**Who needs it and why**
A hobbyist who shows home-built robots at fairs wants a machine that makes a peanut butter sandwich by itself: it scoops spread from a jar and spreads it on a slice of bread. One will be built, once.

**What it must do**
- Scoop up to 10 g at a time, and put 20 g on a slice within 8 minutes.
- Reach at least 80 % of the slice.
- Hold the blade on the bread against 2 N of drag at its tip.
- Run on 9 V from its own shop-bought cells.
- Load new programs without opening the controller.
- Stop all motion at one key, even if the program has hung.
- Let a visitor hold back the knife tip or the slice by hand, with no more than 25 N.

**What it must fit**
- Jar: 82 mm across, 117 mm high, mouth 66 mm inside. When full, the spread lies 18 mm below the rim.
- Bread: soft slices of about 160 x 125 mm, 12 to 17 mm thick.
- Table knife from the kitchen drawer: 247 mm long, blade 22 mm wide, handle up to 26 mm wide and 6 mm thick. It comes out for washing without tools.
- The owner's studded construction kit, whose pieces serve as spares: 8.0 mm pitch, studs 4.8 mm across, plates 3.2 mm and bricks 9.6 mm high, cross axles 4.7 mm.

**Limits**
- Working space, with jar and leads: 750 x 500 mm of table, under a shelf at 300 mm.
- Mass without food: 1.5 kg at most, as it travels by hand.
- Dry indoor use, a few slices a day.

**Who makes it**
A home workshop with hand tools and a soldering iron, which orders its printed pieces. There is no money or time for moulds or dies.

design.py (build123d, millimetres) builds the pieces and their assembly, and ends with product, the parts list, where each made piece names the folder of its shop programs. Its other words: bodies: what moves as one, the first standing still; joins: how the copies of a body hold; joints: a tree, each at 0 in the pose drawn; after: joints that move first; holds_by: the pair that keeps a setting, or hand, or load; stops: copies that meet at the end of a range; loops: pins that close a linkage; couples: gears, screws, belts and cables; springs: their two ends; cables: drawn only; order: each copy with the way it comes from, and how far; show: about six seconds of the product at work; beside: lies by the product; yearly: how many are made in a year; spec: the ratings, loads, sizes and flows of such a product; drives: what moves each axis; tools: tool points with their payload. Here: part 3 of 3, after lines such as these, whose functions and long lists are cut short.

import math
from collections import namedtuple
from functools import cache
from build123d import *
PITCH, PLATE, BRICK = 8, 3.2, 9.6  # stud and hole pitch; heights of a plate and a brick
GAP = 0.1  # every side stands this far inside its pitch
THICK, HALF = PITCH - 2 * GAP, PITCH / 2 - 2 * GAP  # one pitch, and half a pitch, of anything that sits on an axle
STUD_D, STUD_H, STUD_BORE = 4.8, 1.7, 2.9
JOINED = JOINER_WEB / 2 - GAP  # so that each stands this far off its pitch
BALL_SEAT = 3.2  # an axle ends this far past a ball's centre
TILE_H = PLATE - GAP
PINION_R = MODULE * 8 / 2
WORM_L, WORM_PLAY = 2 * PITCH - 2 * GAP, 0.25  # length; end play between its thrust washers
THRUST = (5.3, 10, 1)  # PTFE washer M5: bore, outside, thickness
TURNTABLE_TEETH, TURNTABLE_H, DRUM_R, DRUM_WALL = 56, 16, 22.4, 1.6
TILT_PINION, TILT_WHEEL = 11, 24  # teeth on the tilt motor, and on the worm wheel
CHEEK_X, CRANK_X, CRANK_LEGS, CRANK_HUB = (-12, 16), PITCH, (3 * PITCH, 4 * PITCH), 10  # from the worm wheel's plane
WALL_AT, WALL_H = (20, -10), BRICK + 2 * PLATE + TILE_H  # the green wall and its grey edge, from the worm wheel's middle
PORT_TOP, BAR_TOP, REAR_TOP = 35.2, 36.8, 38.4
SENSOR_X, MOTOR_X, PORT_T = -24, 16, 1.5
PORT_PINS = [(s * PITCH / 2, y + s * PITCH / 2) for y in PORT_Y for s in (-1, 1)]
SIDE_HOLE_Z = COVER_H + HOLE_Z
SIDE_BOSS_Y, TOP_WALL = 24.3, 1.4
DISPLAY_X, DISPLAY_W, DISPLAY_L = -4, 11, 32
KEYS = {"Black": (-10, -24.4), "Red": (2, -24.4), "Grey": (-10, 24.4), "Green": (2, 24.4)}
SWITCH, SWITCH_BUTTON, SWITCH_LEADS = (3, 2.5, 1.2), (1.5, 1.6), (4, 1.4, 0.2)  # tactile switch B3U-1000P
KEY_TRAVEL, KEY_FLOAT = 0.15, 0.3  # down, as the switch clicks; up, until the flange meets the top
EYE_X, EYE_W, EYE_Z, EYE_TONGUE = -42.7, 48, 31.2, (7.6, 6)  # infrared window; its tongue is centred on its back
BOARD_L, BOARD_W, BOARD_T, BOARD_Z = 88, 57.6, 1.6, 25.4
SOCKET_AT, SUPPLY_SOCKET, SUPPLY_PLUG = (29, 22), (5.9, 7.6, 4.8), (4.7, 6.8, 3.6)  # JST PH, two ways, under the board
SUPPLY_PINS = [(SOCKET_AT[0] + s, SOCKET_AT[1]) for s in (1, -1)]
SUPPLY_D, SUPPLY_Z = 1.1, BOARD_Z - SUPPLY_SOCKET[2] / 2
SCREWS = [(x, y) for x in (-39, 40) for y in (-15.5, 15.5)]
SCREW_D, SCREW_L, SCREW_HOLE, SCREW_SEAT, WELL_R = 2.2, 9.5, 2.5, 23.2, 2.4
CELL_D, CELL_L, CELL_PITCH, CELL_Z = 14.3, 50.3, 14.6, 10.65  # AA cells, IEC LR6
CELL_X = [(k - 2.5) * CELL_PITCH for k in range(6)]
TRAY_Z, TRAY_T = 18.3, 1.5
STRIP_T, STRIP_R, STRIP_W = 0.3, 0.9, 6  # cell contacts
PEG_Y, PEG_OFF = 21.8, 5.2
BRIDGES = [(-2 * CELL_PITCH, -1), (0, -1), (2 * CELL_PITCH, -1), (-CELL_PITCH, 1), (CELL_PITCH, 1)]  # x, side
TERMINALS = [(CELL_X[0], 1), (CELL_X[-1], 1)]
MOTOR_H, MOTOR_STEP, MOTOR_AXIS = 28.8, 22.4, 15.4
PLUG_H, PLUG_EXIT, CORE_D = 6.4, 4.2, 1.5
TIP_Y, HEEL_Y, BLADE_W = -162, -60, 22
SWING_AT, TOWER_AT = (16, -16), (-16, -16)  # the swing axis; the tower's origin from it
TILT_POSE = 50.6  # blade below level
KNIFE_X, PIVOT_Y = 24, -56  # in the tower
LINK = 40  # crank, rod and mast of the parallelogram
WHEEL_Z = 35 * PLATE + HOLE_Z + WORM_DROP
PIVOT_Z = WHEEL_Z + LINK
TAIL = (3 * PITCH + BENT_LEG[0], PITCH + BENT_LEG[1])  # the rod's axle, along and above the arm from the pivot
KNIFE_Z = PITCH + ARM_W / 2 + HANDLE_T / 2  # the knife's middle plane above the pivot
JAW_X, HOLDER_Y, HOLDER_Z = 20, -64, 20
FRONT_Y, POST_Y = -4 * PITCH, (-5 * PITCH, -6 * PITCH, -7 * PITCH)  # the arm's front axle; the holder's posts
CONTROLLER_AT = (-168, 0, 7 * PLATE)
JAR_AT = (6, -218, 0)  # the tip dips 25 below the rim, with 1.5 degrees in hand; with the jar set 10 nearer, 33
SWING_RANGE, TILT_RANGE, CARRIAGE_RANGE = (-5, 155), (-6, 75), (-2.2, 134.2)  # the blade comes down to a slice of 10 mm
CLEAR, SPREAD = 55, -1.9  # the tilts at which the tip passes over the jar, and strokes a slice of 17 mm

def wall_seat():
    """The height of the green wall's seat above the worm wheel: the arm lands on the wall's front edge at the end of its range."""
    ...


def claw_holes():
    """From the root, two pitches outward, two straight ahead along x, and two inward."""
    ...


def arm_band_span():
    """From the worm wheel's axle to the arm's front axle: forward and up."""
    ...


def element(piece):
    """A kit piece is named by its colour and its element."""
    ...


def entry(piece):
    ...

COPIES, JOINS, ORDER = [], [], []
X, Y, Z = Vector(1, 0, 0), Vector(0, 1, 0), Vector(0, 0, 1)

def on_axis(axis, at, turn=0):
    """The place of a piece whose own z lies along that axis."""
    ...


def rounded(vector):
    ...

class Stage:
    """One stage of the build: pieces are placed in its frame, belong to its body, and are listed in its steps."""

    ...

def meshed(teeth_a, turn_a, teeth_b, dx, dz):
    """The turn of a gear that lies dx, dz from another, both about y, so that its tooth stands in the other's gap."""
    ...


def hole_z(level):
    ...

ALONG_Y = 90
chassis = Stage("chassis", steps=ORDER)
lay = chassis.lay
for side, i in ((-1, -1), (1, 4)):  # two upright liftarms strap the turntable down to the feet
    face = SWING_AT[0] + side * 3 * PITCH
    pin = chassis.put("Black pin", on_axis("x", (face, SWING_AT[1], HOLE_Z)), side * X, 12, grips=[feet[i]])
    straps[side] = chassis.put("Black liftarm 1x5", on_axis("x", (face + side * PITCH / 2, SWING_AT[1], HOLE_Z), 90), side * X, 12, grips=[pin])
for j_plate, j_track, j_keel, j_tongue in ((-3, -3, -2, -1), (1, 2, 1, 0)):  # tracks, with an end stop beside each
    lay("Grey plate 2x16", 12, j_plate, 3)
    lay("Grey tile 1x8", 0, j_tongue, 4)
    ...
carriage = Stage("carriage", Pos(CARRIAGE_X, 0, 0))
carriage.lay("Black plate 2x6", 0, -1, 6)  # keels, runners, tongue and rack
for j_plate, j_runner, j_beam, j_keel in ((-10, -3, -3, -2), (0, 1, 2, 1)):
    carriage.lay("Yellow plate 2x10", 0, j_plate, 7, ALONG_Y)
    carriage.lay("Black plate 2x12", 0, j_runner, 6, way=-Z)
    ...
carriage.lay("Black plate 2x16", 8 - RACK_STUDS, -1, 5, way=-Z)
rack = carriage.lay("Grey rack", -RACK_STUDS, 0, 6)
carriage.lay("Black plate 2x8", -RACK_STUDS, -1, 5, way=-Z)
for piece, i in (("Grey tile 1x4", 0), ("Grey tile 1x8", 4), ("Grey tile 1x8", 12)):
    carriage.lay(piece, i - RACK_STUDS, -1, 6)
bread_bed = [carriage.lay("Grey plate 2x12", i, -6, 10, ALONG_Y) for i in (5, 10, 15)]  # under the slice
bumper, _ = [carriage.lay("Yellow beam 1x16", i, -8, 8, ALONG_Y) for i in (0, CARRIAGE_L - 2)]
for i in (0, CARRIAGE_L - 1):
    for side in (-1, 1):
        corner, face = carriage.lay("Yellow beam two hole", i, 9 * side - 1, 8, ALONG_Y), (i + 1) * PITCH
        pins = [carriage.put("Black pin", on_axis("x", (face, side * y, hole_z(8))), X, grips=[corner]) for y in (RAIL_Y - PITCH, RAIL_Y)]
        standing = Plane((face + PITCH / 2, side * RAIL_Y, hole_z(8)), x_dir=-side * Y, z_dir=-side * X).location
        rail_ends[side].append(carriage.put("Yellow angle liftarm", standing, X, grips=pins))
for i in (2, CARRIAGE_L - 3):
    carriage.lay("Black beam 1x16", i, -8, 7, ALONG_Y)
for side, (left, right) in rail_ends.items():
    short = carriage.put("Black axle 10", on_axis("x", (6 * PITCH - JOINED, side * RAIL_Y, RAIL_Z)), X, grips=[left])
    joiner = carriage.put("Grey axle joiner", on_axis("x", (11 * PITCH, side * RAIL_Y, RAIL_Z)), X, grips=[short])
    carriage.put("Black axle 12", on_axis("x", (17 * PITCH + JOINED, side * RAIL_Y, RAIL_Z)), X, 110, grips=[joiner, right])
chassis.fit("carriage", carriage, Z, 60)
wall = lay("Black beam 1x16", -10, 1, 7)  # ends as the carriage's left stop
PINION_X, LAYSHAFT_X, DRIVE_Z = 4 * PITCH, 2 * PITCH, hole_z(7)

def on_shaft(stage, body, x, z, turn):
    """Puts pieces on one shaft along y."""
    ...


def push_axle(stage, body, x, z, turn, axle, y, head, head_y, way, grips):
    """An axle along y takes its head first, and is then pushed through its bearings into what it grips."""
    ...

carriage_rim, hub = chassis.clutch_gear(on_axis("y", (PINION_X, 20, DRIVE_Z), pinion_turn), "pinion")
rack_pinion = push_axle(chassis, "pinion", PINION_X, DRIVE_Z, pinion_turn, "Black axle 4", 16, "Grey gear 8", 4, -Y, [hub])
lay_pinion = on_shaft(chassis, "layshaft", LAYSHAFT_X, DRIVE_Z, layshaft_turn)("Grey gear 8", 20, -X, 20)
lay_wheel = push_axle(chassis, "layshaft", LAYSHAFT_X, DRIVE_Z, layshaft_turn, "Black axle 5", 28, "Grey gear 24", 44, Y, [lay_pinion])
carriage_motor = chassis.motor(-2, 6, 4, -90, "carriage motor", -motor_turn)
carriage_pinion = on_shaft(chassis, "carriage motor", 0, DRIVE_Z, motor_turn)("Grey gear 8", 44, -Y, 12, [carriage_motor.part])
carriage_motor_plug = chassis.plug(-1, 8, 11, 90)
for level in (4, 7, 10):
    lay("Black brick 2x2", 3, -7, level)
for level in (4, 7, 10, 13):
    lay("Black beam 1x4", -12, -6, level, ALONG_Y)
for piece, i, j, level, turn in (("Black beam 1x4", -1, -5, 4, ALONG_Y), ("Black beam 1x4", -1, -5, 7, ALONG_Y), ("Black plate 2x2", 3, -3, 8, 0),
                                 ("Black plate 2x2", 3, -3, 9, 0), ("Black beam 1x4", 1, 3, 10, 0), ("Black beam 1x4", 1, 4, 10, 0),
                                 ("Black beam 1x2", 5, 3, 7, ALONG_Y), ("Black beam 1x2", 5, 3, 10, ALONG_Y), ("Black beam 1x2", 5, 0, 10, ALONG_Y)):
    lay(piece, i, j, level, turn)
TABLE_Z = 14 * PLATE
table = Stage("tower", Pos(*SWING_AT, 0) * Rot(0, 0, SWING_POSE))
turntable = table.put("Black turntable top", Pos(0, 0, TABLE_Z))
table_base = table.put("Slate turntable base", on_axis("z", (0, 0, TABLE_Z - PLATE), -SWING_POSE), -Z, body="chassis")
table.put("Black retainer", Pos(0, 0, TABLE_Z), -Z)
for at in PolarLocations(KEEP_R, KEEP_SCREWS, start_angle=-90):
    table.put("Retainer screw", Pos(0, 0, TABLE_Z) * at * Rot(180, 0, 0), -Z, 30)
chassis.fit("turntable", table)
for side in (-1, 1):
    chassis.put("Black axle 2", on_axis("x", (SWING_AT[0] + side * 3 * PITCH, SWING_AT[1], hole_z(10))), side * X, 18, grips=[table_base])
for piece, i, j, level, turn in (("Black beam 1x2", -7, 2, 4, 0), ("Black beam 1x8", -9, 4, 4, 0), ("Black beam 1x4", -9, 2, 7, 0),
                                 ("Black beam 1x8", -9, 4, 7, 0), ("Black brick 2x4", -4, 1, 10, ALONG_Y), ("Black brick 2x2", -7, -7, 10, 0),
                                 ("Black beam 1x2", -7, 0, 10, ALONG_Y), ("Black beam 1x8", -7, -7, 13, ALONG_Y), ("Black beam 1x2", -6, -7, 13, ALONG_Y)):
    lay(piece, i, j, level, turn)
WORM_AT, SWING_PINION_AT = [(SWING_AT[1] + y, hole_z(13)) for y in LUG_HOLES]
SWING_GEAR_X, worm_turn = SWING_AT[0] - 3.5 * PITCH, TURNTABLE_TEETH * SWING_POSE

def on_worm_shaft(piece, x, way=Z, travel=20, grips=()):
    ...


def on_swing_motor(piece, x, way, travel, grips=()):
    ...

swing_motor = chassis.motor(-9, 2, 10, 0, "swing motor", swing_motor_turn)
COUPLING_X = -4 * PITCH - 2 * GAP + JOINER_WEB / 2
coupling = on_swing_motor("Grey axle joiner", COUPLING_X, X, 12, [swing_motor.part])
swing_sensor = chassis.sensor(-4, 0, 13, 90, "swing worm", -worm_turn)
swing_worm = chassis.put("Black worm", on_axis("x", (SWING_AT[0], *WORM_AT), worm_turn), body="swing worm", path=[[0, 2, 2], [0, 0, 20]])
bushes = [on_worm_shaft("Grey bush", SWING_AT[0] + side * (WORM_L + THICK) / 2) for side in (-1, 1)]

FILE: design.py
for side in (-1, 1):
    on_worm_shaft("Thrust washer", SWING_AT[0] + side * (WORM_L / 2 + THICK) - THRUST[2] * (side < 0))
swing_rim, hub = chassis.clutch_gear(on_axis("x", (SWING_GEAR_X, *WORM_AT), worm_turn), "swing worm")
on_worm_shaft("Black axle 10", SWING_AT[0] - 2 * PITCH, X, 90, [swing_worm, *bushes, hub, swing_sensor.name])
swing_pinion = on_swing_motor("Grey gear 8", SWING_GEAR_X, Y, 8)
on_swing_motor("Black axle 4", COUPLING_X + 2 * PITCH + JOINED, X, 75, [coupling, swing_pinion])
swing_motor_plug = chassis.plug(-9, 3, 17, 180)
lay("Black beam 1x4", 5, 1, 13, ALONG_Y)

# ---- The carriage's fence, which holds the slice against the blade's drag
Stage("carriage", carriage.frame, ORDER).lay("Yellow beam 1x16", 0, -8, 11, ALONG_Y)

# ---- Deck
for piece, i, j in (("Green plate 2x8", -14, -7), ("Blue plate 2x2", -6, -7), ("Grey plate 4x6", -14, -5), ("Grey plate 2x2", 4, 3), ("Grey plate 2x8", -4, -7)):
    lay(piece, i, j, 16)
for piece, i in (("Black plate 1x2", 4), ("Black plate 1x10", 5)):
    lay(piece, i, -7, 16, ALONG_Y)
for piece, i in (("Grey plate 1x4", -14), ("Green plate 2x4", -9), ("Blue plate 2x2", -5), ("Grey plate 2x10", -3)):
    lay(piece, i, -7, 17)
lay("Grey plate 1x2", -10, -7, 17, ALONG_Y)

# ---- Block of beams between the controller and the tower; a column carries its far end
for piece, j, level in (("Black beam 1x2", 3, 4), ("Black beam 1x4", 1, 7), ("Black beam 1x4", 1, 10), ("Black beam 1x4", 1, 13)):
    lay(piece, -12, j, level, ALONG_Y)
lay("Black plate 2x4", -14, 3, 16)
for piece, i in (("Black beam 1x12", -14), ("Black beam 1x12", -13), ("Black beam 1x12", -12), ("Black beam 1x8", -11)):
    lay(piece, i, -6, 17, ALONG_Y)

# ---- Tower: the tilt motor on a pedestal, and a striped box that bears the spur gears
tower = Stage("tower", table.frame * Pos(*TOWER_AT, 0), ORDER)
tower.lay("Black plate 2x5", -1, -4, 19, ALONG_Y)
tower.lay("Black brick 2x2", -1, -4, 20)
tower.lay("Yellow plate 2x4", -2, -4, 23)
tower.lay("Grey plate 2x4", 1, -1, 19)
tower.lay("Grey plate 1x6", -1, 2, 19)
CRANK_POSE = TILT_POSE + math.degrees(math.atan2(TAIL[1], TAIL[0]))
TILT_MOTOR, IDLER = (0, 24 * PLATE + MOTOR_AXIS), (1.5 * PITCH, hole_z(25))
UPPER, TILT_WORM = (KNIFE_X, hole_z(30)), (KNIFE_X, hole_z(35))
tilt_worm_turn = 180 - TILT_WHEEL * (CRANK_POSE - 270)
upper_turn = meshed(24, tilt_worm_turn, 8, 0, UPPER[1] - TILT_WORM[1])
idler_turn = meshed(24, upper_turn, 16, IDLER[0] - UPPER[0], IDLER[1] - UPPER[1])
tilt_motor_turn = meshed(16, idler_turn, TILT_PINION, TILT_MOTOR[0] - IDLER[0], TILT_MOTOR[1] - IDLER[1])
tilt_motor = tower.motor(-2, -6, 24, 90, "tilt motor", tilt_motor_turn)
tilt_pinion = on_shaft(tower, "tilt motor", *TILT_MOTOR, tilt_motor_turn)("Grey gear 11", -12, Y, 12, [tilt_motor.part])
tilt_motor_plug, box_ends = tower.plug(-1, -6, 31, 0), []
left_end = tower.lay("Black beam 1x2", -1, 0, 20, ALONG_Y)
for level in (20, 25, 30):
    if level == 25:
        for piece, i in (("Black beam 1x2", -1), ("Black beam two hole", 1), ("Black beam 1x2", 3)):
            tower.lay(piece, i, -1, level)
        idler = on_shaft(tower, "idler", *IDLER, idler_turn)("Grey gear 16", -12, Vector(IDLER[0] - TILT_MOTOR[0], 0, IDLER[1] - TILT_MOTOR[1]).normalized(), 12)
        push_axle(tower, "idler", *IDLER, idler_turn, "Black axle 3", -4, "Grey bush", 4, Y, [idler])
    else:
        tower.lay("Black beam 1x6", -1, -1, level)
    tower.lay("Black beam 1x6", -1, 2, level)
    box_ends.append(tower.lay("Black beam 1x2", 4, 0, level, ALONG_Y))
    for above in (3, 4) if level < 30 else (3,):
        tower.lay("Grey plate 4x6", -1, -1, level + above)
for x in (PITCH, 3 * PITCH):  # through both walls of the box and the turntable's rib
    tower.put("Black axle 4", on_axis("y", (x, PITCH, hole_z(20))), Y, 40, grips=[turntable])
pins = [tower.put("Black pin", on_axis("x", (5 * PITCH, PITCH, hole_z(level))), X, grips=[end]) for level, end in zip((20, 30), box_ends[::2])]
tower.put("Grey liftarm 1x5", on_axis("x", (5.5 * PITCH, PITCH, hole_z(20)), 90), X, grips=pins)
put = on_shaft(tower, "upper shaft", *UPPER, upper_turn)
upper_wheel = put("Grey gear 24", -12, Vector(UPPER[0] - IDLER[0], 0, UPPER[1] - IDLER[1]).normalized())
upper_pinion = push_axle(tower, "upper shaft", *UPPER, upper_turn, "Black axle 6", 8, "Grey gear 8", 28, Y, [upper_wheel])

# ---- Boom, and the worm gear that tilts the arm
tower.lay("Black plate 2x2", -1, -4, 33)
tower.lay("Black plate 2x12", -1, -9, 34, ALONG_Y)
boom = tower.lay("Black beam 1x12", -1, -9, 35, ALONG_Y)
pins = [tower.put("Black pin", on_axis("x", (-PITCH, PITCH, hole_z(level))), -X, grips=[end]) for level, end in ((20, left_end), (35, boom))]
tower.put("Black liftarm 1x8", on_axis("x", (-1.5 * PITCH, PITCH, hole_z(20)), 90), -X, grips=pins)  # ties the boom down to the box's foot
tower.lay("Grey tile 1x4", 4, -1, 34, ALONG_Y)
for j in (-1, 1):
    tower.lay("Black plate 2x2", 2, j, 34)
tower.lay("Black beam 1x12", 0, -9, 35, ALONG_Y)
WHEEL_AT = Pos(KNIFE_X, PIVOT_Y, WHEEL_Z)
tilt_frame = tower.put("Black tilt frame", WHEEL_AT)
for side in (-1, 1):
    tower.put("Black axle 3", on_axis("x", (PITCH / 2, PIVOT_Y + side * PITCH, hole_z(35))), -X, 30, grips=[tilt_frame])
put = on_shaft(tower, "tilt worm", *TILT_WORM, tilt_worm_turn)
tilt_worm = put("Black worm", PIVOT_Y, X)  # with its washers it is held between the frame's webs until the axle is in
for side in (-1, 1):
    put("Thrust washer", PIVOT_Y + side * WORM_L / 2 - THRUST[2] * (side < 0), X)
joiner = put("Grey axle joiner", -3 * PITCH)
put("Black axle 6", -6 * PITCH - JOINED, -Y, 50, [tilt_worm, joiner])
tilt_sensor = tower.sensor(1, -1, 35, 0, "tilt worm", tilt_worm_turn)
tower.lay("Black beam 1x2", 2, 2, 35)
tower.lay("Black plate 1x6", -2, 2, 38)  # ties the worm axle's rear bearing to the boom
tilt_rim, hub = tower.clutch_gear(on_axis("y", (KNIFE_X, 28, TILT_WORM[1]), tilt_worm_turn), "tilt worm", washers=2)
stub = put("Black axle 8", PITCH + JOINED, Y, 70, [joiner, tilt_sensor.name, hub])
put("Black ball", 5 * PITCH + JOINED - GAP - BALL_SEAT, Y, 12, [stub])  # a knob, to wind the arm by hand


def on_wheel_shaft(piece, x, **words):
    return tower.put(piece, on_axis("x", (x, PIVOT_Y, WHEEL_Z), CRANK_POSE), body="crank", **words)


crank = on_wheel_shaft("Yellow crank wheel", KNIFE_X, path=[tower.way(4 * Z), tower.way(40 * (Y + Z))])
wheel_axle = on_wheel_shaft("Black axle 7", KNIFE_X - PITCH, way=X, travel=70, grips=[crank])
BAND_X = KNIFE_X - 28
for x in (BAND_X + PITCH, BAND_X):  # the outer one anchors the arm's band
    on_wheel_shaft("Grey bush", x, way=-X, travel=40, grips=[wheel_axle])

# ---- The green wall, on whose grey edge the arm lands, and the post on which the knife's handle parks
level = wall_seat()
for piece, high in (("Green brick 1x4", BRICK), ("Green plate 1x4", PLATE), ("Green plate 1x4", PLATE), ("Grey tile 1x4", TILE_H)):
    wall_edge = tower.put(piece, WHEEL_AT * Pos(*WALL_AT, level), travel=12)
    level += high
rest_post = tower.lay("Black rest post", 3, -1, 39)
tower.lay("Black plate 2x6", -1, -5, 38, ALONG_Y)
tower.lay("Yellow slope 2x2", 0, -1, 39, -90)

# ---- Arm: y runs back along the knife and z rises from it, both from the pivot
arm = Stage("arm", tower.frame * Pos(KNIFE_X, PIVOT_Y, PIVOT_Z) * Rot(TILT_POSE, 0, 0))


def across(piece, x, y, z, way, grips=(), turn=0, travel=40):
    return arm.put(piece, on_axis("x", (x, y, z), turn), way, travel, grips=grips)


def upright(piece, x, y, z, way=Z, grips=(), turn=0, travel=40):
    return arm.put(piece, on_axis("z", (x, y, z), turn), way, travel, grips=grips)


front_axle, hangers, bents, flanks, blocks = across("Black axle 8", 0, FRONT_Y, PITCH, X), [], [], [], {}
for side in (-1, 1):
    way = side * X
    hangers.append(across("Black angle liftarm", side * 4, 0, PITCH, way, turn=180))
    pin = across("Black pin", side * PITCH, -PITCH, PITCH, way, hangers[-1:])
    bents.append(across("Black bent liftarm", side * 12, FRONT_Y, PITCH, way, [pin, front_axle]))
    pins = [across("Black pin", side * 2 * PITCH, y, PITCH, way, bents[-1:]) for y in (-2 * PITCH, PITCH)]
    flanks.append(across("White link 1x6", side * JAW_X, FRONT_Y + PITCH, PITCH, way, pins))
    blocks[side] = across("Grey cross block", side * JAW_X, FRONT_Y, PITCH, way, [front_axle], 180)
    across("Grey bush", side * 28, FRONT_Y, PITCH, way, [front_axle])
rests = [across("Black liftarm 1x3", side * 4, *TAIL, Y) for side in (-1, 1)]
tail_axle = across("Black axle 6", PITCH, *TAIL, X, bents + rests, travel=60)
rest_axle = across("Black axle 6", -PITCH, TAIL[0] + PITCH, TAIL[1], -X, rests, travel=60)
across("Blue bush", 12, TAIL[0] + PITCH, TAIL[1], X, [rest_axle])
across("Grey bush", -28, TAIL[0] + PITCH, TAIL[1], -X, [rest_axle])

# ---- Knife holder: two jaws on posts, a slotted wheel across them, and two claws that close round the wheel
POST_TOP, MIDDLE_TOP, JAW_Z, CLAW_Z, holder_axles, posts = 38, 45, 2 * PITCH, 3 * PITCH, [], {}
for side in (-1, 1):
    x = side * JAW_X
    posts[side, 0] = upright("Black axle 3", x, POST_Y[0], JAW_Z, grips=[blocks[side]])
    jaw = upright("Blue liftarm 1x3", x, POST_Y[0], JAW_Z, Z, [posts[side, 0]], -90)
    posts[side, 2] = upright("Black axle 4", x, POST_Y[2], POST_TOP - 2 * PITCH, grips=[jaw])
    upright("Yellow bush", x, POST_Y[2], PITCH, -Z, [posts[side, 2]])
    elbow = upright("Blue cross block", x, POST_Y[2], CLAW_Z, grips=[posts[side, 2]], turn=90 + 90 * side)
    holder_axles.append(arm.put("Black axle 2", on_axis("y", (x - side * PITCH, HOLDER_Y + 4, CLAW_Z)), -Y, grips=[elbow]))
posts[1, 1] = upright("Black axle 4", JAW_X, POST_Y[1], MIDDLE_TOP - 2 * PITCH, grips=[jaw])
arm.put("Yellow holder wheel", Pos(0, HOLDER_Y, HOLDER_Z) * Rot(90, 0, 0), -Y, grips=holder_axles)
for side in (-1, 1):
    root = Plane((side * JAW_X, POST_Y[0], CLAW_Z), x_dir=-Y, z_dir=side * Z).location
    claw = arm.put("Blue claw", root, grips=[posts[side, 0]])
    posts[side, "claw"] = arm.put("Black axle 2", root * Pos(*claw_holes()[2][:2]), grips=[claw])
for colour, side, k, top in (("White", -1, 2, POST_TOP), ("Blue", 1, 2, POST_TOP), ("White", 1, 1, MIDDLE_TOP)):
    upright(f"{colour} ball", side * JAW_X, POST_Y[k], top - GAP - BALL_SEAT, grips=[posts[side, k]])
chassis.fit("arm", arm, Z, 80)
arm = Stage("arm", arm.frame, ORDER)
across("Black axle 5", 0, 0, 0, X, hangers, travel=60)

# ---- Push rod from the crank to the arm's tail
PIN_AT = (PIVOT_Y + LINK * math.cos(math.radians(CRANK_POSE)), WHEEL_Z + LINK * math.sin(math.radians(CRANK_POSE)))
ROD_X, PIN_X = KNIFE_X + JAW_X, KNIFE_X + CRANK_X + PITCH
ROD_BUSH = 0.75 * PITCH  # the rod's lower eye runs between two half bushes, this far to each side
rod = Stage("rod", tower.frame * Pos(ROD_X, *PIN_AT), ORDER)
crank_pin = tower.put("Black axle 3", on_axis("x", (PIN_X, *PIN_AT), CRANK_POSE), X, 40, "crank", [crank])
tower.put("Grey half bush", on_axis("x", (ROD_X - ROD_BUSH, *PIN_AT), CRANK_POSE), X, 30, "crank", [crank_pin])
rod.put("Grey push rod", on_axis("x", (0, 0, 0), 90), X, 40)
tower.put("Grey half bush", on_axis("x", (ROD_X + ROD_BUSH, *PIN_AT), CRANK_POSE), X, 30, "crank", [crank_pin])
across("White bush", 28, *TAIL, X, [tail_axle])

# ---- Knife, slid in from behind, and its bands
knife = arm.put("Table knife", Pos(0, 0, KNIFE_Z), Y, 260)
for band, place, grips in (("Knife band", Pos(0, FRONT_Y + PITCH, PITCH) * Rot(90, 0, 0), [knife, *flanks]),
                           ("Blue band", Pos(0, POST_Y[1], 3.5 * PITCH), [posts[-1, "claw"], posts[1, "claw"]]),
                           ("Yellow band", Pos(0, POST_Y[2], 3.5 * PITCH), [posts[-1, 2], posts[1, 2]])):
    arm.put(band, place, grips=grips, join="tie", in_place="wound")
# A band pulls the arm down, so that the play of worm, wheel and rod is always taken up one way
span = arm_band_span()
arm_band = tower.put("Arm band", on_axis("x", (BAND_X, PIVOT_Y, WHEEL_Z), math.degrees(math.atan2(span.Y, span.X))), in_place="wound")


def key_body(colour):
    return f"{colour.lower()} key"


# ---- Controller, built into its yellow top
case, FLIP = Stage("chassis", Pos(*CONTROLLER_AT)), {1: Rot(0, 180, 0), -1: Rot(180, 0, 0)}
lid = case.put("Yellow controller top", Location())
case.put("Infrared window", Pos(0, 0, EYE_Z), grips=[lid], join="glue")
case.put("Display lens", Pos(DISPLAY_X, 0, BAR_TOP - TOP_WALL), -Z)
keys = {colour: case.put(f"{colour} key", Pos(*at, BOARD_Z + BOARD_T + SWITCH_BUTTON[1]), -Z, body=key_body(colour)) for colour, at in KEYS.items()}
electronics = case.aside()  # is soldered and tested first, and comes out again as one
board = electronics.put("Main board", Pos(0, 0, BOARD_Z))
switches = {}
for colour, at in KEYS.items():
    place = Pos(*at, BOARD_Z + BOARD_T)
    switches[colour] = [electronics.copy("Key switch", place, grips=[board], join="solder"), electronics.copy("Switch button", place, key_body(colour))]
    electronics.step(switches[colour])
for colour, x in (("Slate", SENSOR_X), ("Black", MOTOR_X)):
    electronics.put(f"{colour} port block", Pos(x, 0, PORT_TOP))
    for dx, y in PORT_PINS:
        electronics.put("Port contact", Pos(x + dx, y, PORT_TOP), grips=[board], join="solder")
electronics.put("Display", Pos(0, 0, BOARD_Z + BOARD_T), grips=[board], join="solder")
socket = electronics.put("Supply socket", Pos(*SOCKET_AT, BOARD_Z), -Z, grips=[board], join="solder")
case.fit("board", electronics, -Z)
case.put("Supply plug", Pos(SOCKET_AT[0], SOCKET_AT[1] - 1, SUPPLY_Z), -Y, 7, grips=[socket])  # while the tray lies beside the top
cell_bay = Stage("chassis", case.frame)
strips = [cell_bay.put(piece, Pos(x, 0, TRAY_Z) * FLIP[side], -Z)
          for piece, places in (("Bridge contact", BRIDGES), ("End contact", TERMINALS)) for x, side in places]
tray = cell_bay.put("Cell tray", Location(), grips=strips, join="stake")
case.fit("tray", cell_bay, -Z)
for at in SCREWS:
    case.put("Case screw", Pos(*at, SCREW_SEAT) * FLIP[1], -Z, 30)
for k, x in enumerate(CELL_X):
    case.put("Cell", Pos(x, 0, CELL_Z) * Rot(90 if k % 2 else -90, 0, 0) * Pos(0, 0, -CELL_L / 2), -Z, 30)
case.put("Slate battery cover", Location(), -Z, 30, grips=[tray], join="snap")
frame, hose_beams = Stage("chassis", steps=case.steps), {}
for side, j in ((-1, -4), (1, 3)):
    hose_beams[side] = frame.lay("Black beam 1x2", -26, j, 4, way=-Z)
    frame.lay("Black plate 1x8", -24, j, 6, way=-Z)
    frame.lay("Grey plate 1x8", -24, j, 5, way=-Z)
frame.lay("Black beam 1x4", -16, -4, 4, ALONG_Y, -Z)
frame.lay("Grey plate 1x4", -16, -4, 3, ALONG_Y, -Z)
chassis.fit("controller", case)
lay("Black beam 1x8", -16, -4, 19, ALONG_Y)
for side, piece in ((-1, "Front hose"), (1, "Rear hose")):
    chassis.put(piece, case.frame * Pos(MOTOR_X, side * 4 * PITCH, SIDE_HOLE_Z), side * Y, grips=[lid, hose_beams[side]])

# ---- Plugs on the ports, two joints of extension leads on the floor, and the food
port_1, port_3 = chassis.plug(-25, -3, 18, 180), chassis.plug(-25, 1, 18, 0)
port_a, port_b, port_c = chassis.plug(-20, -3, 18, -90), chassis.plug(-20, -1, 18, 0), chassis.plug(-20, 1, 18, 180)
floor_plugs = []
for x, y, turn, exits in ((-84, -88, -8, (180, 180)), (-50, -74, 45, (-90, 0))):
    pair = Stage("chassis", Pos(x, y, 0) * Rot(0, 0, turn), ORDER)
    floor_plugs += [pair.plug(-1, -1, level, way) for level, way in zip((0, 2), exits)]
chassis.put("Bread", Pos(0, 0, 11 * PLATE + STUD_H), Z, 40, "carriage", bread_bed, "rests")
food = [chassis.copy(piece, Pos(*JAR_AT)) for piece in ("Jar", "Jar label", "Peanut butter")]
chassis.step(food)


# ================================================================ Leads

def lead(first, last, *runs):
    """The two cores of a lead, side by side from plug to plug; each run is a stage and points in its frame."""
    stops = first.ends + [(stage.body, stage.point(*p)) for stage, points in runs for p in points] + last.ends[::-1]
    points, cores, aside = [Vector(p) for _, p in stops], ([], []), None
    for k, (body, _) in enumerate(stops):
        ahead = 0 if k < 2 else -2 if k > len(stops) - 3 else None
        way = (points[ahead + 1] - points[ahead] if ahead is not None else
               (points[k + 1] - points[k]).normalized() + (points[k] - points[k - 1]).normalized()).normalized()
        level = Z.cross(way)
        if aside is None or level.length > 0.5:
            aside = level * (-1 if aside is not None and level.dot(aside) < 0 else 1)
        aside = (aside - way * aside.dot(way)).normalized()
        for core, side in zip(cores, (-1, 1)):
            core.append([body, rounded(points[k] + aside * side * CORE_D / 2), rounded(way)])
    return [{"d": CORE_D, "finish": "black rubber", "through": core} for core in cores]


def on_floor(*points):
    return [(x, y, CORE_D / 2 + 0.1 + sum(lift)) for x, y, *lift in points]


def supply_wire(k, colour, *points):
    """From an end contact up through the tray, and in a loop under the board to the plug: long enough to lay the tray beside the top."""
    start, end = (TERMINALS[k][0] + PEG_OFF, PEG_Y), (SUPPLY_PINS[1 - k][0], SOCKET_AT[1] - 1 - SUPPLY_PLUG[1])
    stops = [((*start, TRAY_Z - STRIP_T), Z), ((*start, TRAY_Z + 1), Z)]
    stops += [((x, y, SUPPLY_Z), Vector(1, 0).rotate(Axis.Z, heading)) for x, y, heading in points]
    stops += [((end[0], end[1] + y, SUPPLY_Z), Y) for y in (-1, 3)]
    return {"d": SUPPLY_D, "finish": f"{colour} rubber", "through": [["chassis", case.point(*at), rounded(way)] for at, way in stops]}


CABLES = [
    supply_wire(0, "red", (-31.3, 17.8, -90), (-32, 6, -90), (-24, 0, 0), (-12, -6, -30), (4, -4, 30), (16, 0, 0), (22, 0, 0), (28, 6, 90)),
    supply_wire(1, "black", (38, 21.8, 180), (34.2, 18, -90), (42, 2, -90), (42, -4, -90), (36, -10, 180), (30, -4, 90)),
    *lead(port_a, floor_plugs[1], (chassis, [(-149, -35, 60), (-141, -48, 44), (-128, -66, 20), (-110, -81, 11)])),

    *lead(floor_plugs[0], floor_plugs[2], (chassis, on_floor(
        (-106, -89, 1), (-128, -99), (-153, -106), (-170, -131), (-156, -159, 1.7), (-135, -183, 1.7), (-114, -191, 1.7), (-89, -193), (-64, -189),
        (-45, -180), (-42, -169), (-55, -164), (-82, -167), (-108, -172), (-123, -183, 3.4), (-125, -196, 1.7), (-113, -207), (-95, -214, 1.7), (-71, -211),
        (-49, -200), (-34, -180), (-10, -166), (59, -162), (103, -165), (138, -149), (188, -107), (214, -100), (248, -128), (280, -163), (300, -215),
        (280, -275), (224, -290), (161, -276), (122, -251), (90, -212), (55, -177, 1), (28, -157, 1.7), (4, -134), (-16, -104), (-32, -91, 1.5)))),
    *lead(floor_plugs[3], tilt_motor_plug, (chassis, [(-36, -64, 10), (-24, -68, 7)]),
          (chassis, on_floor((-2, -82, 1), (26, -94), (46, -106), (40, -124), (14, -124), (-6, -110, 4))),  # slack for the swing
          (chassis, [(-17, -98, 22), (-24, -92, 50)]),
          (tower, [(24, -66, 69), (33, -55, 76), (35, -44, 87), (30, -40, 99), (19, -40, 103.4)])),
    *lead(port_b, swing_motor_plug, (chassis, [(-137, 0, 65), (-132, 0, 72), (-123, 2, 76), (-111, 11, 73), (-98, 23, 70), (-86, 31, 67)])),
    *lead(port_c, carriage_motor_plug, (chassis, [(-170, 14, 61.5), (-182, 5, 61.8), (-196, -1, 62.5), (-206, -9, 64.5), (-210, -24, 63), (-211, -37, 54), (-214, -54, 24), (-216, -68, 5)]),
          (chassis, on_floor((-218, -84), (-203, -122, 1.7), (-167, -159), (-132, -184), (-109, -198), (-95, -230), (-96, -261), (-108, -271), (-125, -248),
                             (-148, -214), (-186, -187), (-223, -171), (-252, -149), (-270, -158), (-267, -180), (-241, -187), (-223, -171, 1.7),
                             (-213, -148), (-201, -124), (-182, -105), (-177, -71), (-173, -53), (-184, -27), (-182, 10), (-160, 52), (-110, 92), (-56, 109), (-34, 112, 2))),
          (chassis, [(-14, 110, 14), (0, 98, 35)])),
    *lead(port_3, tilt_sensor, (chassis, [(-176, 19, 64), (-170, 29, 67), (-163, 46, 62), (-146, 66, 34), (-118, 76, 6), (-90, 78, 3), (-62, 76, 16), (-38, 68, 50)]),
          (tower, [(-6, 62, 92), (0, 50, 112), (3, 40, 127), (9, 23, 133.5), (11.5, 16, 131.5), (12, 13.5, 118.5)])),  # slack for the swing
    *lead(port_1, swing_sensor, (chassis, [(-210, -16, 61.5), (-221, -17, 58), (-228, -10, 44), (-230, 12, 14), (-228, 28, 3)]),
          (chassis, on_floor((-222, 42), (-198, 48), (-180, 28, 1.7), (-160, -4), (-140, -36), (-124, -56), (-104, -70), (-82, -75), (-66, -82), (-50, -89),
                             (-31, -78), (-16, -66), (2, -63, 1))),
          (chassis, [(14, -63, 12), (15, -60, 27), (14, -48, 35), (14, -22, 33), (10, -7, 31), (-4, -2, 30), (-30, -4, 29.5), (-41, 0, 33), (-42, 3, 42)])),
]


def copies(piece):
    shape = built(element(piece).make)
    return [copy.place * shape for copy in COPIES if copy.piece == piece]


@cache
def built(make):
    return make()


if __name__ == "__main__":
    assembly = Compound(children=[
        *copies("Black beam 1x12"),  # Black beam 1x12
        *copies("Black beam 1x16"),  # Black beam 1x16
        *copies("Black beam 1x6"),  # Black beam 1x6
        *copies("Black beam 1x8"),  # Black beam 1x8
        *copies("Black beam 1x4"),  # Black beam 1x4
        *copies("Black pin"),  # Black pin
        *copies("Black liftarm 1x5"),  # Black liftarm 1x5
        *copies("Grey plate 2x12"),  # Grey plate 2x12
        *copies("Grey plate 2x6"),  # Grey plate 2x6
        *copies("Grey plate 2x10"),  # Grey plate 2x10
        *copies("Grey plate 2x16"),  # Grey plate 2x16
        *copies("Grey plate 4x6"),  # Grey plate 4x6
        *copies("Grey plate 1x8"),  # Grey plate 1x8
        *copies("Grey plate 2x8"),  # Grey plate 2x8
        *copies("Black plate 2x2"),  # Black plate 2x2
        *copies("Green plate 2x8"),  # Green plate 2x8
        *copies("Black beam 1x2"),  # Black beam 1x2
        *copies("Black brick 2x2"),  # Black brick 2x2
        *copies("Grey tile 1x8"),  # Grey tile 1x8
        *copies("Grey plate 1x10"),  # Grey plate 1x10
        *copies("Grey plate 1x4"),  # Grey plate 1x4
        *copies("Grey tile 1x4"),  # Grey tile 1x4
        *copies("Black plate 2x6"),  # Black plate 2x6
        *copies("Yellow plate 2x10"),  # Yellow plate 2x10
        *copies("Black plate 2x12"),  # Black plate 2x12
        *copies("Black plate 2x10"),  # Black plate 2x10
        *copies("Black plate 1x2"),  # Black plate 1x2
        *copies("Black plate 2x16"),  # Black plate 2x16
        *copies("Grey rack"),  # Grey rack
        *copies("Black plate 2x8"),  # Black plate 2x8
        *copies("Yellow beam 1x16"),  # Yellow beam 1x16
        *copies("Yellow beam two hole"),  # Yellow beam two hole
        *copies("Yellow angle liftarm"),  # Yellow angle liftarm
        *copies("Black axle 10"),  # Black axle 10
        *copies("Grey axle joiner"),  # Grey axle joiner
        *copies("Black axle 12"),  # Black axle 12
        *copies("Grey plate 2x4"),  # Grey plate 2x4
        *copies("Slate clutch hub"),  # Slate clutch hub
        *copies("Shim"),  # Shim
        *copies("Wave washer"),  # Wave washer
        *copies("White clutch rim"),  # White clutch rim
        *copies("Black axle 4"),  # Black axle 4
        *copies("Grey gear 8"),  # Grey gear 8
        *copies("Black axle 5"),  # Black axle 5
        *copies("Grey gear 24"),  # Grey gear 24
        *copies("Motor case"),  # Motor case
        *copies("Motor shaft"),  # Motor shaft
        *copies("Lead plug"),  # Lead plug
        *copies("Black beam 1x10"),  # Black beam 1x10
        *copies("Yellow beam 1x2"),  # Yellow beam 1x2
        *copies("Grey beam 1x2"),  # Grey beam 1x2
        *copies("Black brick 2x4"),  # Black brick 2x4
        *copies("Grey plate 2x2"),  # Grey plate 2x2
        *copies("Grey brick 2x2"),  # Grey brick 2x2
        *copies("Black turntable top"),  # Black turntable top
        *copies("Slate turntable base"),  # Slate turntable base
        *copies("Black retainer"),  # Black retainer
        *copies("Retainer screw"),  # Retainer screw
        *copies("Black axle 2"),  # Black axle 2
        *copies("Sensor case"),  # Sensor case
        *copies("Sensor rotor"),  # Sensor rotor
        *copies("Black worm"),  # Black worm
        *copies("Grey bush"),  # Grey bush
        *copies("Thrust washer"),  # Thrust washer
        *copies("Blue plate 2x2"),  # Blue plate 2x2
        *copies("Black plate 1x10"),  # Black plate 1x10
        *copies("Green plate 2x4"),  # Green plate 2x4
        *copies("Grey plate 1x2"),  # Grey plate 1x2
        *copies("Black plate 2x4"),  # Black plate 2x4
        *copies("Black plate 2x5"),  # Black plate 2x5
        *copies("Yellow plate 2x4"),  # Yellow plate 2x4
        *copies("Grey plate 1x6"),  # Grey plate 1x6
        *copies("Grey gear 11"),  # Grey gear 11
        *copies("Black beam two hole"),  # Black beam two hole
        *copies("Grey gear 16"),  # Grey gear 16
        *copies("Black axle 3"),  # Black axle 3
        *copies("Grey liftarm 1x5"),  # Grey liftarm 1x5
        *copies("Black axle 6"),  # Black axle 6
        *copies("Black liftarm 1x8"),  # Black liftarm 1x8
        *copies("Black tilt frame"),  # Black tilt frame
        *copies("Black plate 1x6"),  # Black plate 1x6
        *copies("Black axle 8"),  # Black axle 8
        *copies("Black ball"),  # Black ball
        *copies("Yellow crank wheel"),  # Yellow crank wheel
        *copies("Black axle 7"),  # Black axle 7
        *copies("Green brick 1x4"),  # Green brick 1x4
        *copies("Green plate 1x4"),  # Green plate 1x4
        *copies("Black rest post"),  # Black rest post
        *copies("Yellow slope 2x2"),  # Yellow slope 2x2
        *copies("Black angle liftarm"),  # Black angle liftarm
        *copies("Black bent liftarm"),  # Black bent liftarm
        *copies("White link 1x6"),  # White link 1x6
        *copies("Grey cross block"),  # Grey cross block
        *copies("Black liftarm 1x3"),  # Black liftarm 1x3
        *copies("Blue bush"),  # Blue bush
        *copies("Blue liftarm 1x3"),  # Blue liftarm 1x3
        *copies("Yellow bush"),  # Yellow bush
        *copies("Blue cross block"),  # Blue cross block
        *copies("Yellow holder wheel"),  # Yellow holder wheel
        *copies("Blue claw"),  # Blue claw
        *copies("White ball"),  # White ball
        *copies("Blue ball"),  # Blue ball
        *copies("Grey half bush"),  # Grey half bush
        *copies("Grey push rod"),  # Grey push rod
        *copies("White bush"),  # White bush
        *copies("Table knife"),  # Table knife
        *copies("Knife band"),  # Knife band
        *copies("Blue band"),  # Blue band
        *copies("Yellow band"),  # Yellow band
        *copies("Arm band"),  # Arm band
        *copies("Yellow controller top"),  # Yellow controller top
        *copies("Infrared window"),  # Infrared window
        *copies("Display lens"),  # Display lens
        *copies("Black key"),  # Black key
        *copies("Red key"),  # Red key
        *copies("Grey key"),  # Grey key
        *copies("Green key"),  # Green key
        *copies("Main board"),  # Main board
        *copies("Key switch"),  # Key switch
        *copies("Switch button"),  # Switch button
        *copies("Slate port block"),  # Slate port block
        *copies("Port contact"),  # Port contact
        *copies("Black port block"),  # Black port block
        *copies("Display"),  # Display
        *copies("Supply socket"),  # Supply socket
        *copies("Supply plug"),  # Supply plug
        *copies("Bridge contact"),  # Bridge contact
        *copies("End contact"),  # End contact
        *copies("Cell tray"),  # Cell tray
        *copies("Case screw"),  # Case screw
        *copies("Cell"),  # Cell
        *copies("Slate battery cover"),  # Slate battery cover
        *copies("Black plate 1x8"),  # Black plate 1x8
        *copies("Front hose"),  # Front hose
        *copies("Rear hose"),  # Rear hose
        *copies("Bread"),  # Bread
        *copies("Jar"),  # Jar
        *copies("Jar label"),  # Jar label
        *copies("Peanut butter"),  # Peanut butter
    ])


# ================================================================ Product

def hinge(name, on, at, axis, **words):
    return {"name": name, "type": "hinge", "on": on, "moves": name, "at": at, "axis": axis, **words}


def couple(follows, drive, ratio, *between):
    return {"follows": follows, "drive": drive, "ratio": ratio, "between": list(between)}


def drive(joint, motor, rated, peak, speed, brake):
    return {"joint": joint, "by": [motor.case, motor.part], "rated": rated, "peak": peak, "speed": speed, "brake": brake}


TILT_AXIS, TOWER_Y, tip = tower.way(-X), tower.way(Y), arm.point(0, TIP_Y, KNIFE_Z)
product = {
    "name": "Peanut butter sandwich robot",
    "yearly": 1,  # a hobbyist's one-off
    "pieces": {piece: entry(piece) for piece in dict.fromkeys(copy.piece for copy in COPIES)},
    "bodies": {body: [copy.name for copy in COPIES if copy.body == body] for body in dict.fromkeys(copy.body for copy in COPIES)},
    "joins": JOINS,
    "joints": [
        {"name": "swing", "type": "hinge", "on": "chassis", "moves": "tower", "at": table.point(0, 0, TABLE_Z), "axis": [0, 0, 1],
         "range": list(SWING_RANGE), "after": {"tilt": CLEAR}},
        {"name": "tilt", "type": "hinge", "on": "tower", "moves": "arm", "at": arm.point(0, 0, 0), "axis": TILT_AXIS, "range": list(TILT_RANGE)},
        {"name": "carriage", "type": "slide", "on": "chassis", "moves": "carriage", "at": carriage.point(0, 0, 6 * PLATE), "axis": [1, 0, 0],
         "range": list(CARRIAGE_RANGE)},
        *[hinge(name, "chassis", [x, *at], [1, 0, 0]) for name, x, at in (("swing worm", SWING_AT[0], WORM_AT), ("swing motor", SWING_GEAR_X, SWING_PINION_AT))],
        hinge("crank", "tower", tower.point(KNIFE_X, PIVOT_Y, WHEEL_Z), TILT_AXIS),
        hinge("rod", "crank", rod.point(0, 0, 0), TILT_AXIS),
        *[hinge(name, "tower", tower.point(x, y, z), TOWER_Y) for name, y, (x, z) in
          (("tilt worm", PIVOT_Y, TILT_WORM), ("upper shaft", PITCH, UPPER), ("idler", -4, IDLER), ("tilt motor", -16, TILT_MOTOR))],
        *[hinge(name, "chassis", [x, y, DRIVE_Z], [0, 1, 0]) for name, x, y in
          (("pinion", PINION_X, 12), ("layshaft", LAYSHAFT_X, 28), ("carriage motor", 0, 48))],
        *[{"name": key_body(colour), "type": "slide", "on": "chassis", "moves": key_body(colour), "at": case.point(*at, BAR_TOP),
           "axis": [0, 0, 1], "range": [-KEY_TRAVEL, KEY_FLOAT], "holds_by": switches[colour]} for colour, at in KEYS.items()],
    ],
    "stops": [{"joint": "carriage", "at": CARRIAGE_RANGE[0], "between": [bumper, wall]},
              {"joint": "carriage", "at": CARRIAGE_RANGE[1], "between": [keel, end_stop]},
              *[{"joint": "swing", "at": end, "between": [turntable, table_base]} for end in SWING_RANGE],
              {"joint": "tilt", "at": TILT_RANGE[0], "between": [bents[1], wall_edge]},
              *[{"joint": "tilt", "at": TILT_RANGE[1], "between": pair} for pair in ([crank, tilt_frame], [knife, rest_post])],
              *[{"joint": key_body(colour), "at": at, "between": pair} for colour in KEYS
                for at, pair in ((-KEY_TRAVEL, switches[colour]), (KEY_FLOAT, [keys[colour], lid]))]],
    "springs": [{"copy": arm_band, "from": ["tower", tower.point(BAND_X, PIVOT_Y, WHEEL_Z)], "to": ["arm", arm.point(BAND_X - KNIFE_X, FRONT_Y, PITCH)]}],
    "loops": [{"between": ["rod", "arm"], "at": rod.point(0, 0, LINK), "axis": TILT_AXIS}],
    "couples": [
        couple("swing worm", "swing", TURNTABLE_TEETH, swing_worm, turntable),
        couple("swing motor", "swing worm", -24 / 8, swing_pinion, swing_rim),
        couple("tilt worm", "crank", TILT_WHEEL, tilt_worm, crank),
        couple("upper shaft", "tilt worm", -24 / 8, upper_pinion, tilt_rim),
        couple("idler", "upper shaft", -24 / 16, idler, upper_wheel),
        couple("tilt motor", "idler", -16 / TILT_PINION, tilt_pinion, idler),
        couple("pinion", "carriage", -math.degrees(1 / PINION_R), rack_pinion, rack),
        couple("layshaft", "pinion", -24 / 8, lay_pinion, carriage_rim),
        couple("carriage motor", "layshaft", -24 / 8, carriage_pinion, lay_wheel),
    ],
    # Each motor gives 22 mN m at 250 rpm; a spur stage passes 0.9, and a dry worm on its thrust washers a fifth. The clutches set the peaks.
    # Swing, 168 to 1: the motor gives 0.66 N m. Tilt, 157 to 1: 0.50 N m. Carriage, 9 to 1 on a 4 mm radius.
    # Swing and tilt have no brake of their own: their dry worms lock themselves
    "drives": [drive("swing", swing_motor, 0.41, 0.85, 9, True), drive("tilt", tilt_motor, 0.45, 0.75, 9, True),
               drive("carriage", carriage_motor, 15, 20, 12, False)],
    "tools": [{"on": knife, "at": tip, "payload_kg": 0.01}],
    # Rails: 9 V, 1.1 A at most, from six AA cells through a resettable fuse, which a diode trips if they are reversed;
    # 9 V for the three bridges, behind switch Q3; 8 V pulses through 120 ohms, 70 mA into a shorted port, for the sensors; 5 V, 30 mA, from the regulator.
    # Tilt motor: bridge U2, port A, through two extension leads that are joined on the floor. 9 V, 0.35 A stalled.
    # Swing motor: bridge U3, port B, a short lead over the top beam. Carriage motor: bridge U4, port C, the long lead.
    # Swing sensor: input 1, 0.4 degrees a count. Tilt sensor: input 3, 0.9 degrees a count. Both sit behind their clutches,
    # and are zeroed where their counts end at a stop; the program counts up from it to the slice's top. The carriage runs from stop to stop.
    # The red key clears latch U8, which opens Q3 and cuts the drives without the program; the run key sets it. There is no fan.
    "cables": CABLES,
    "order": ORDER,
    # The blade dips, drags and lifts; it spreads only while the slice runs away from the tower, and is raised for the way back.
    "show": [{"move": move, "seconds": seconds} for move, seconds in (
        ({"tilt": CLEAR}, 0.4), ({"swing": 38}, 0.4), ({"tilt": 15.5}, 0.4), ({"swing": 36}, 0.2), ({"tilt": CLEAR}, 0.4), ({"swing": 121}, 0.6),
        ({"tilt": SPREAD}, 0.4), ({"carriage": 134}, 0.7), ({"tilt": 10}, 0.1), ({"carriage": 0, "swing": 133}, 0.4), ({"tilt": SPREAD}, 0.1),
        ({"carriage": 134}, 0.7), ({"tilt": 10}, 0.1), ({"carriage": 0, "swing": 145}, 0.4), ({"tilt": SPREAD}, 0.1), ({"carriage": 134}, 0.7),
        ({"tilt": CLEAR}, 0.4))],
    "beside": food + [plug.name for plug in floor_plugs],
    "spec": {"grams": 1200, "volts": 9,
             "loads": [{"on": knife, "newtons": 2, "way": [1, 0, 0], "at": tip}]},
}
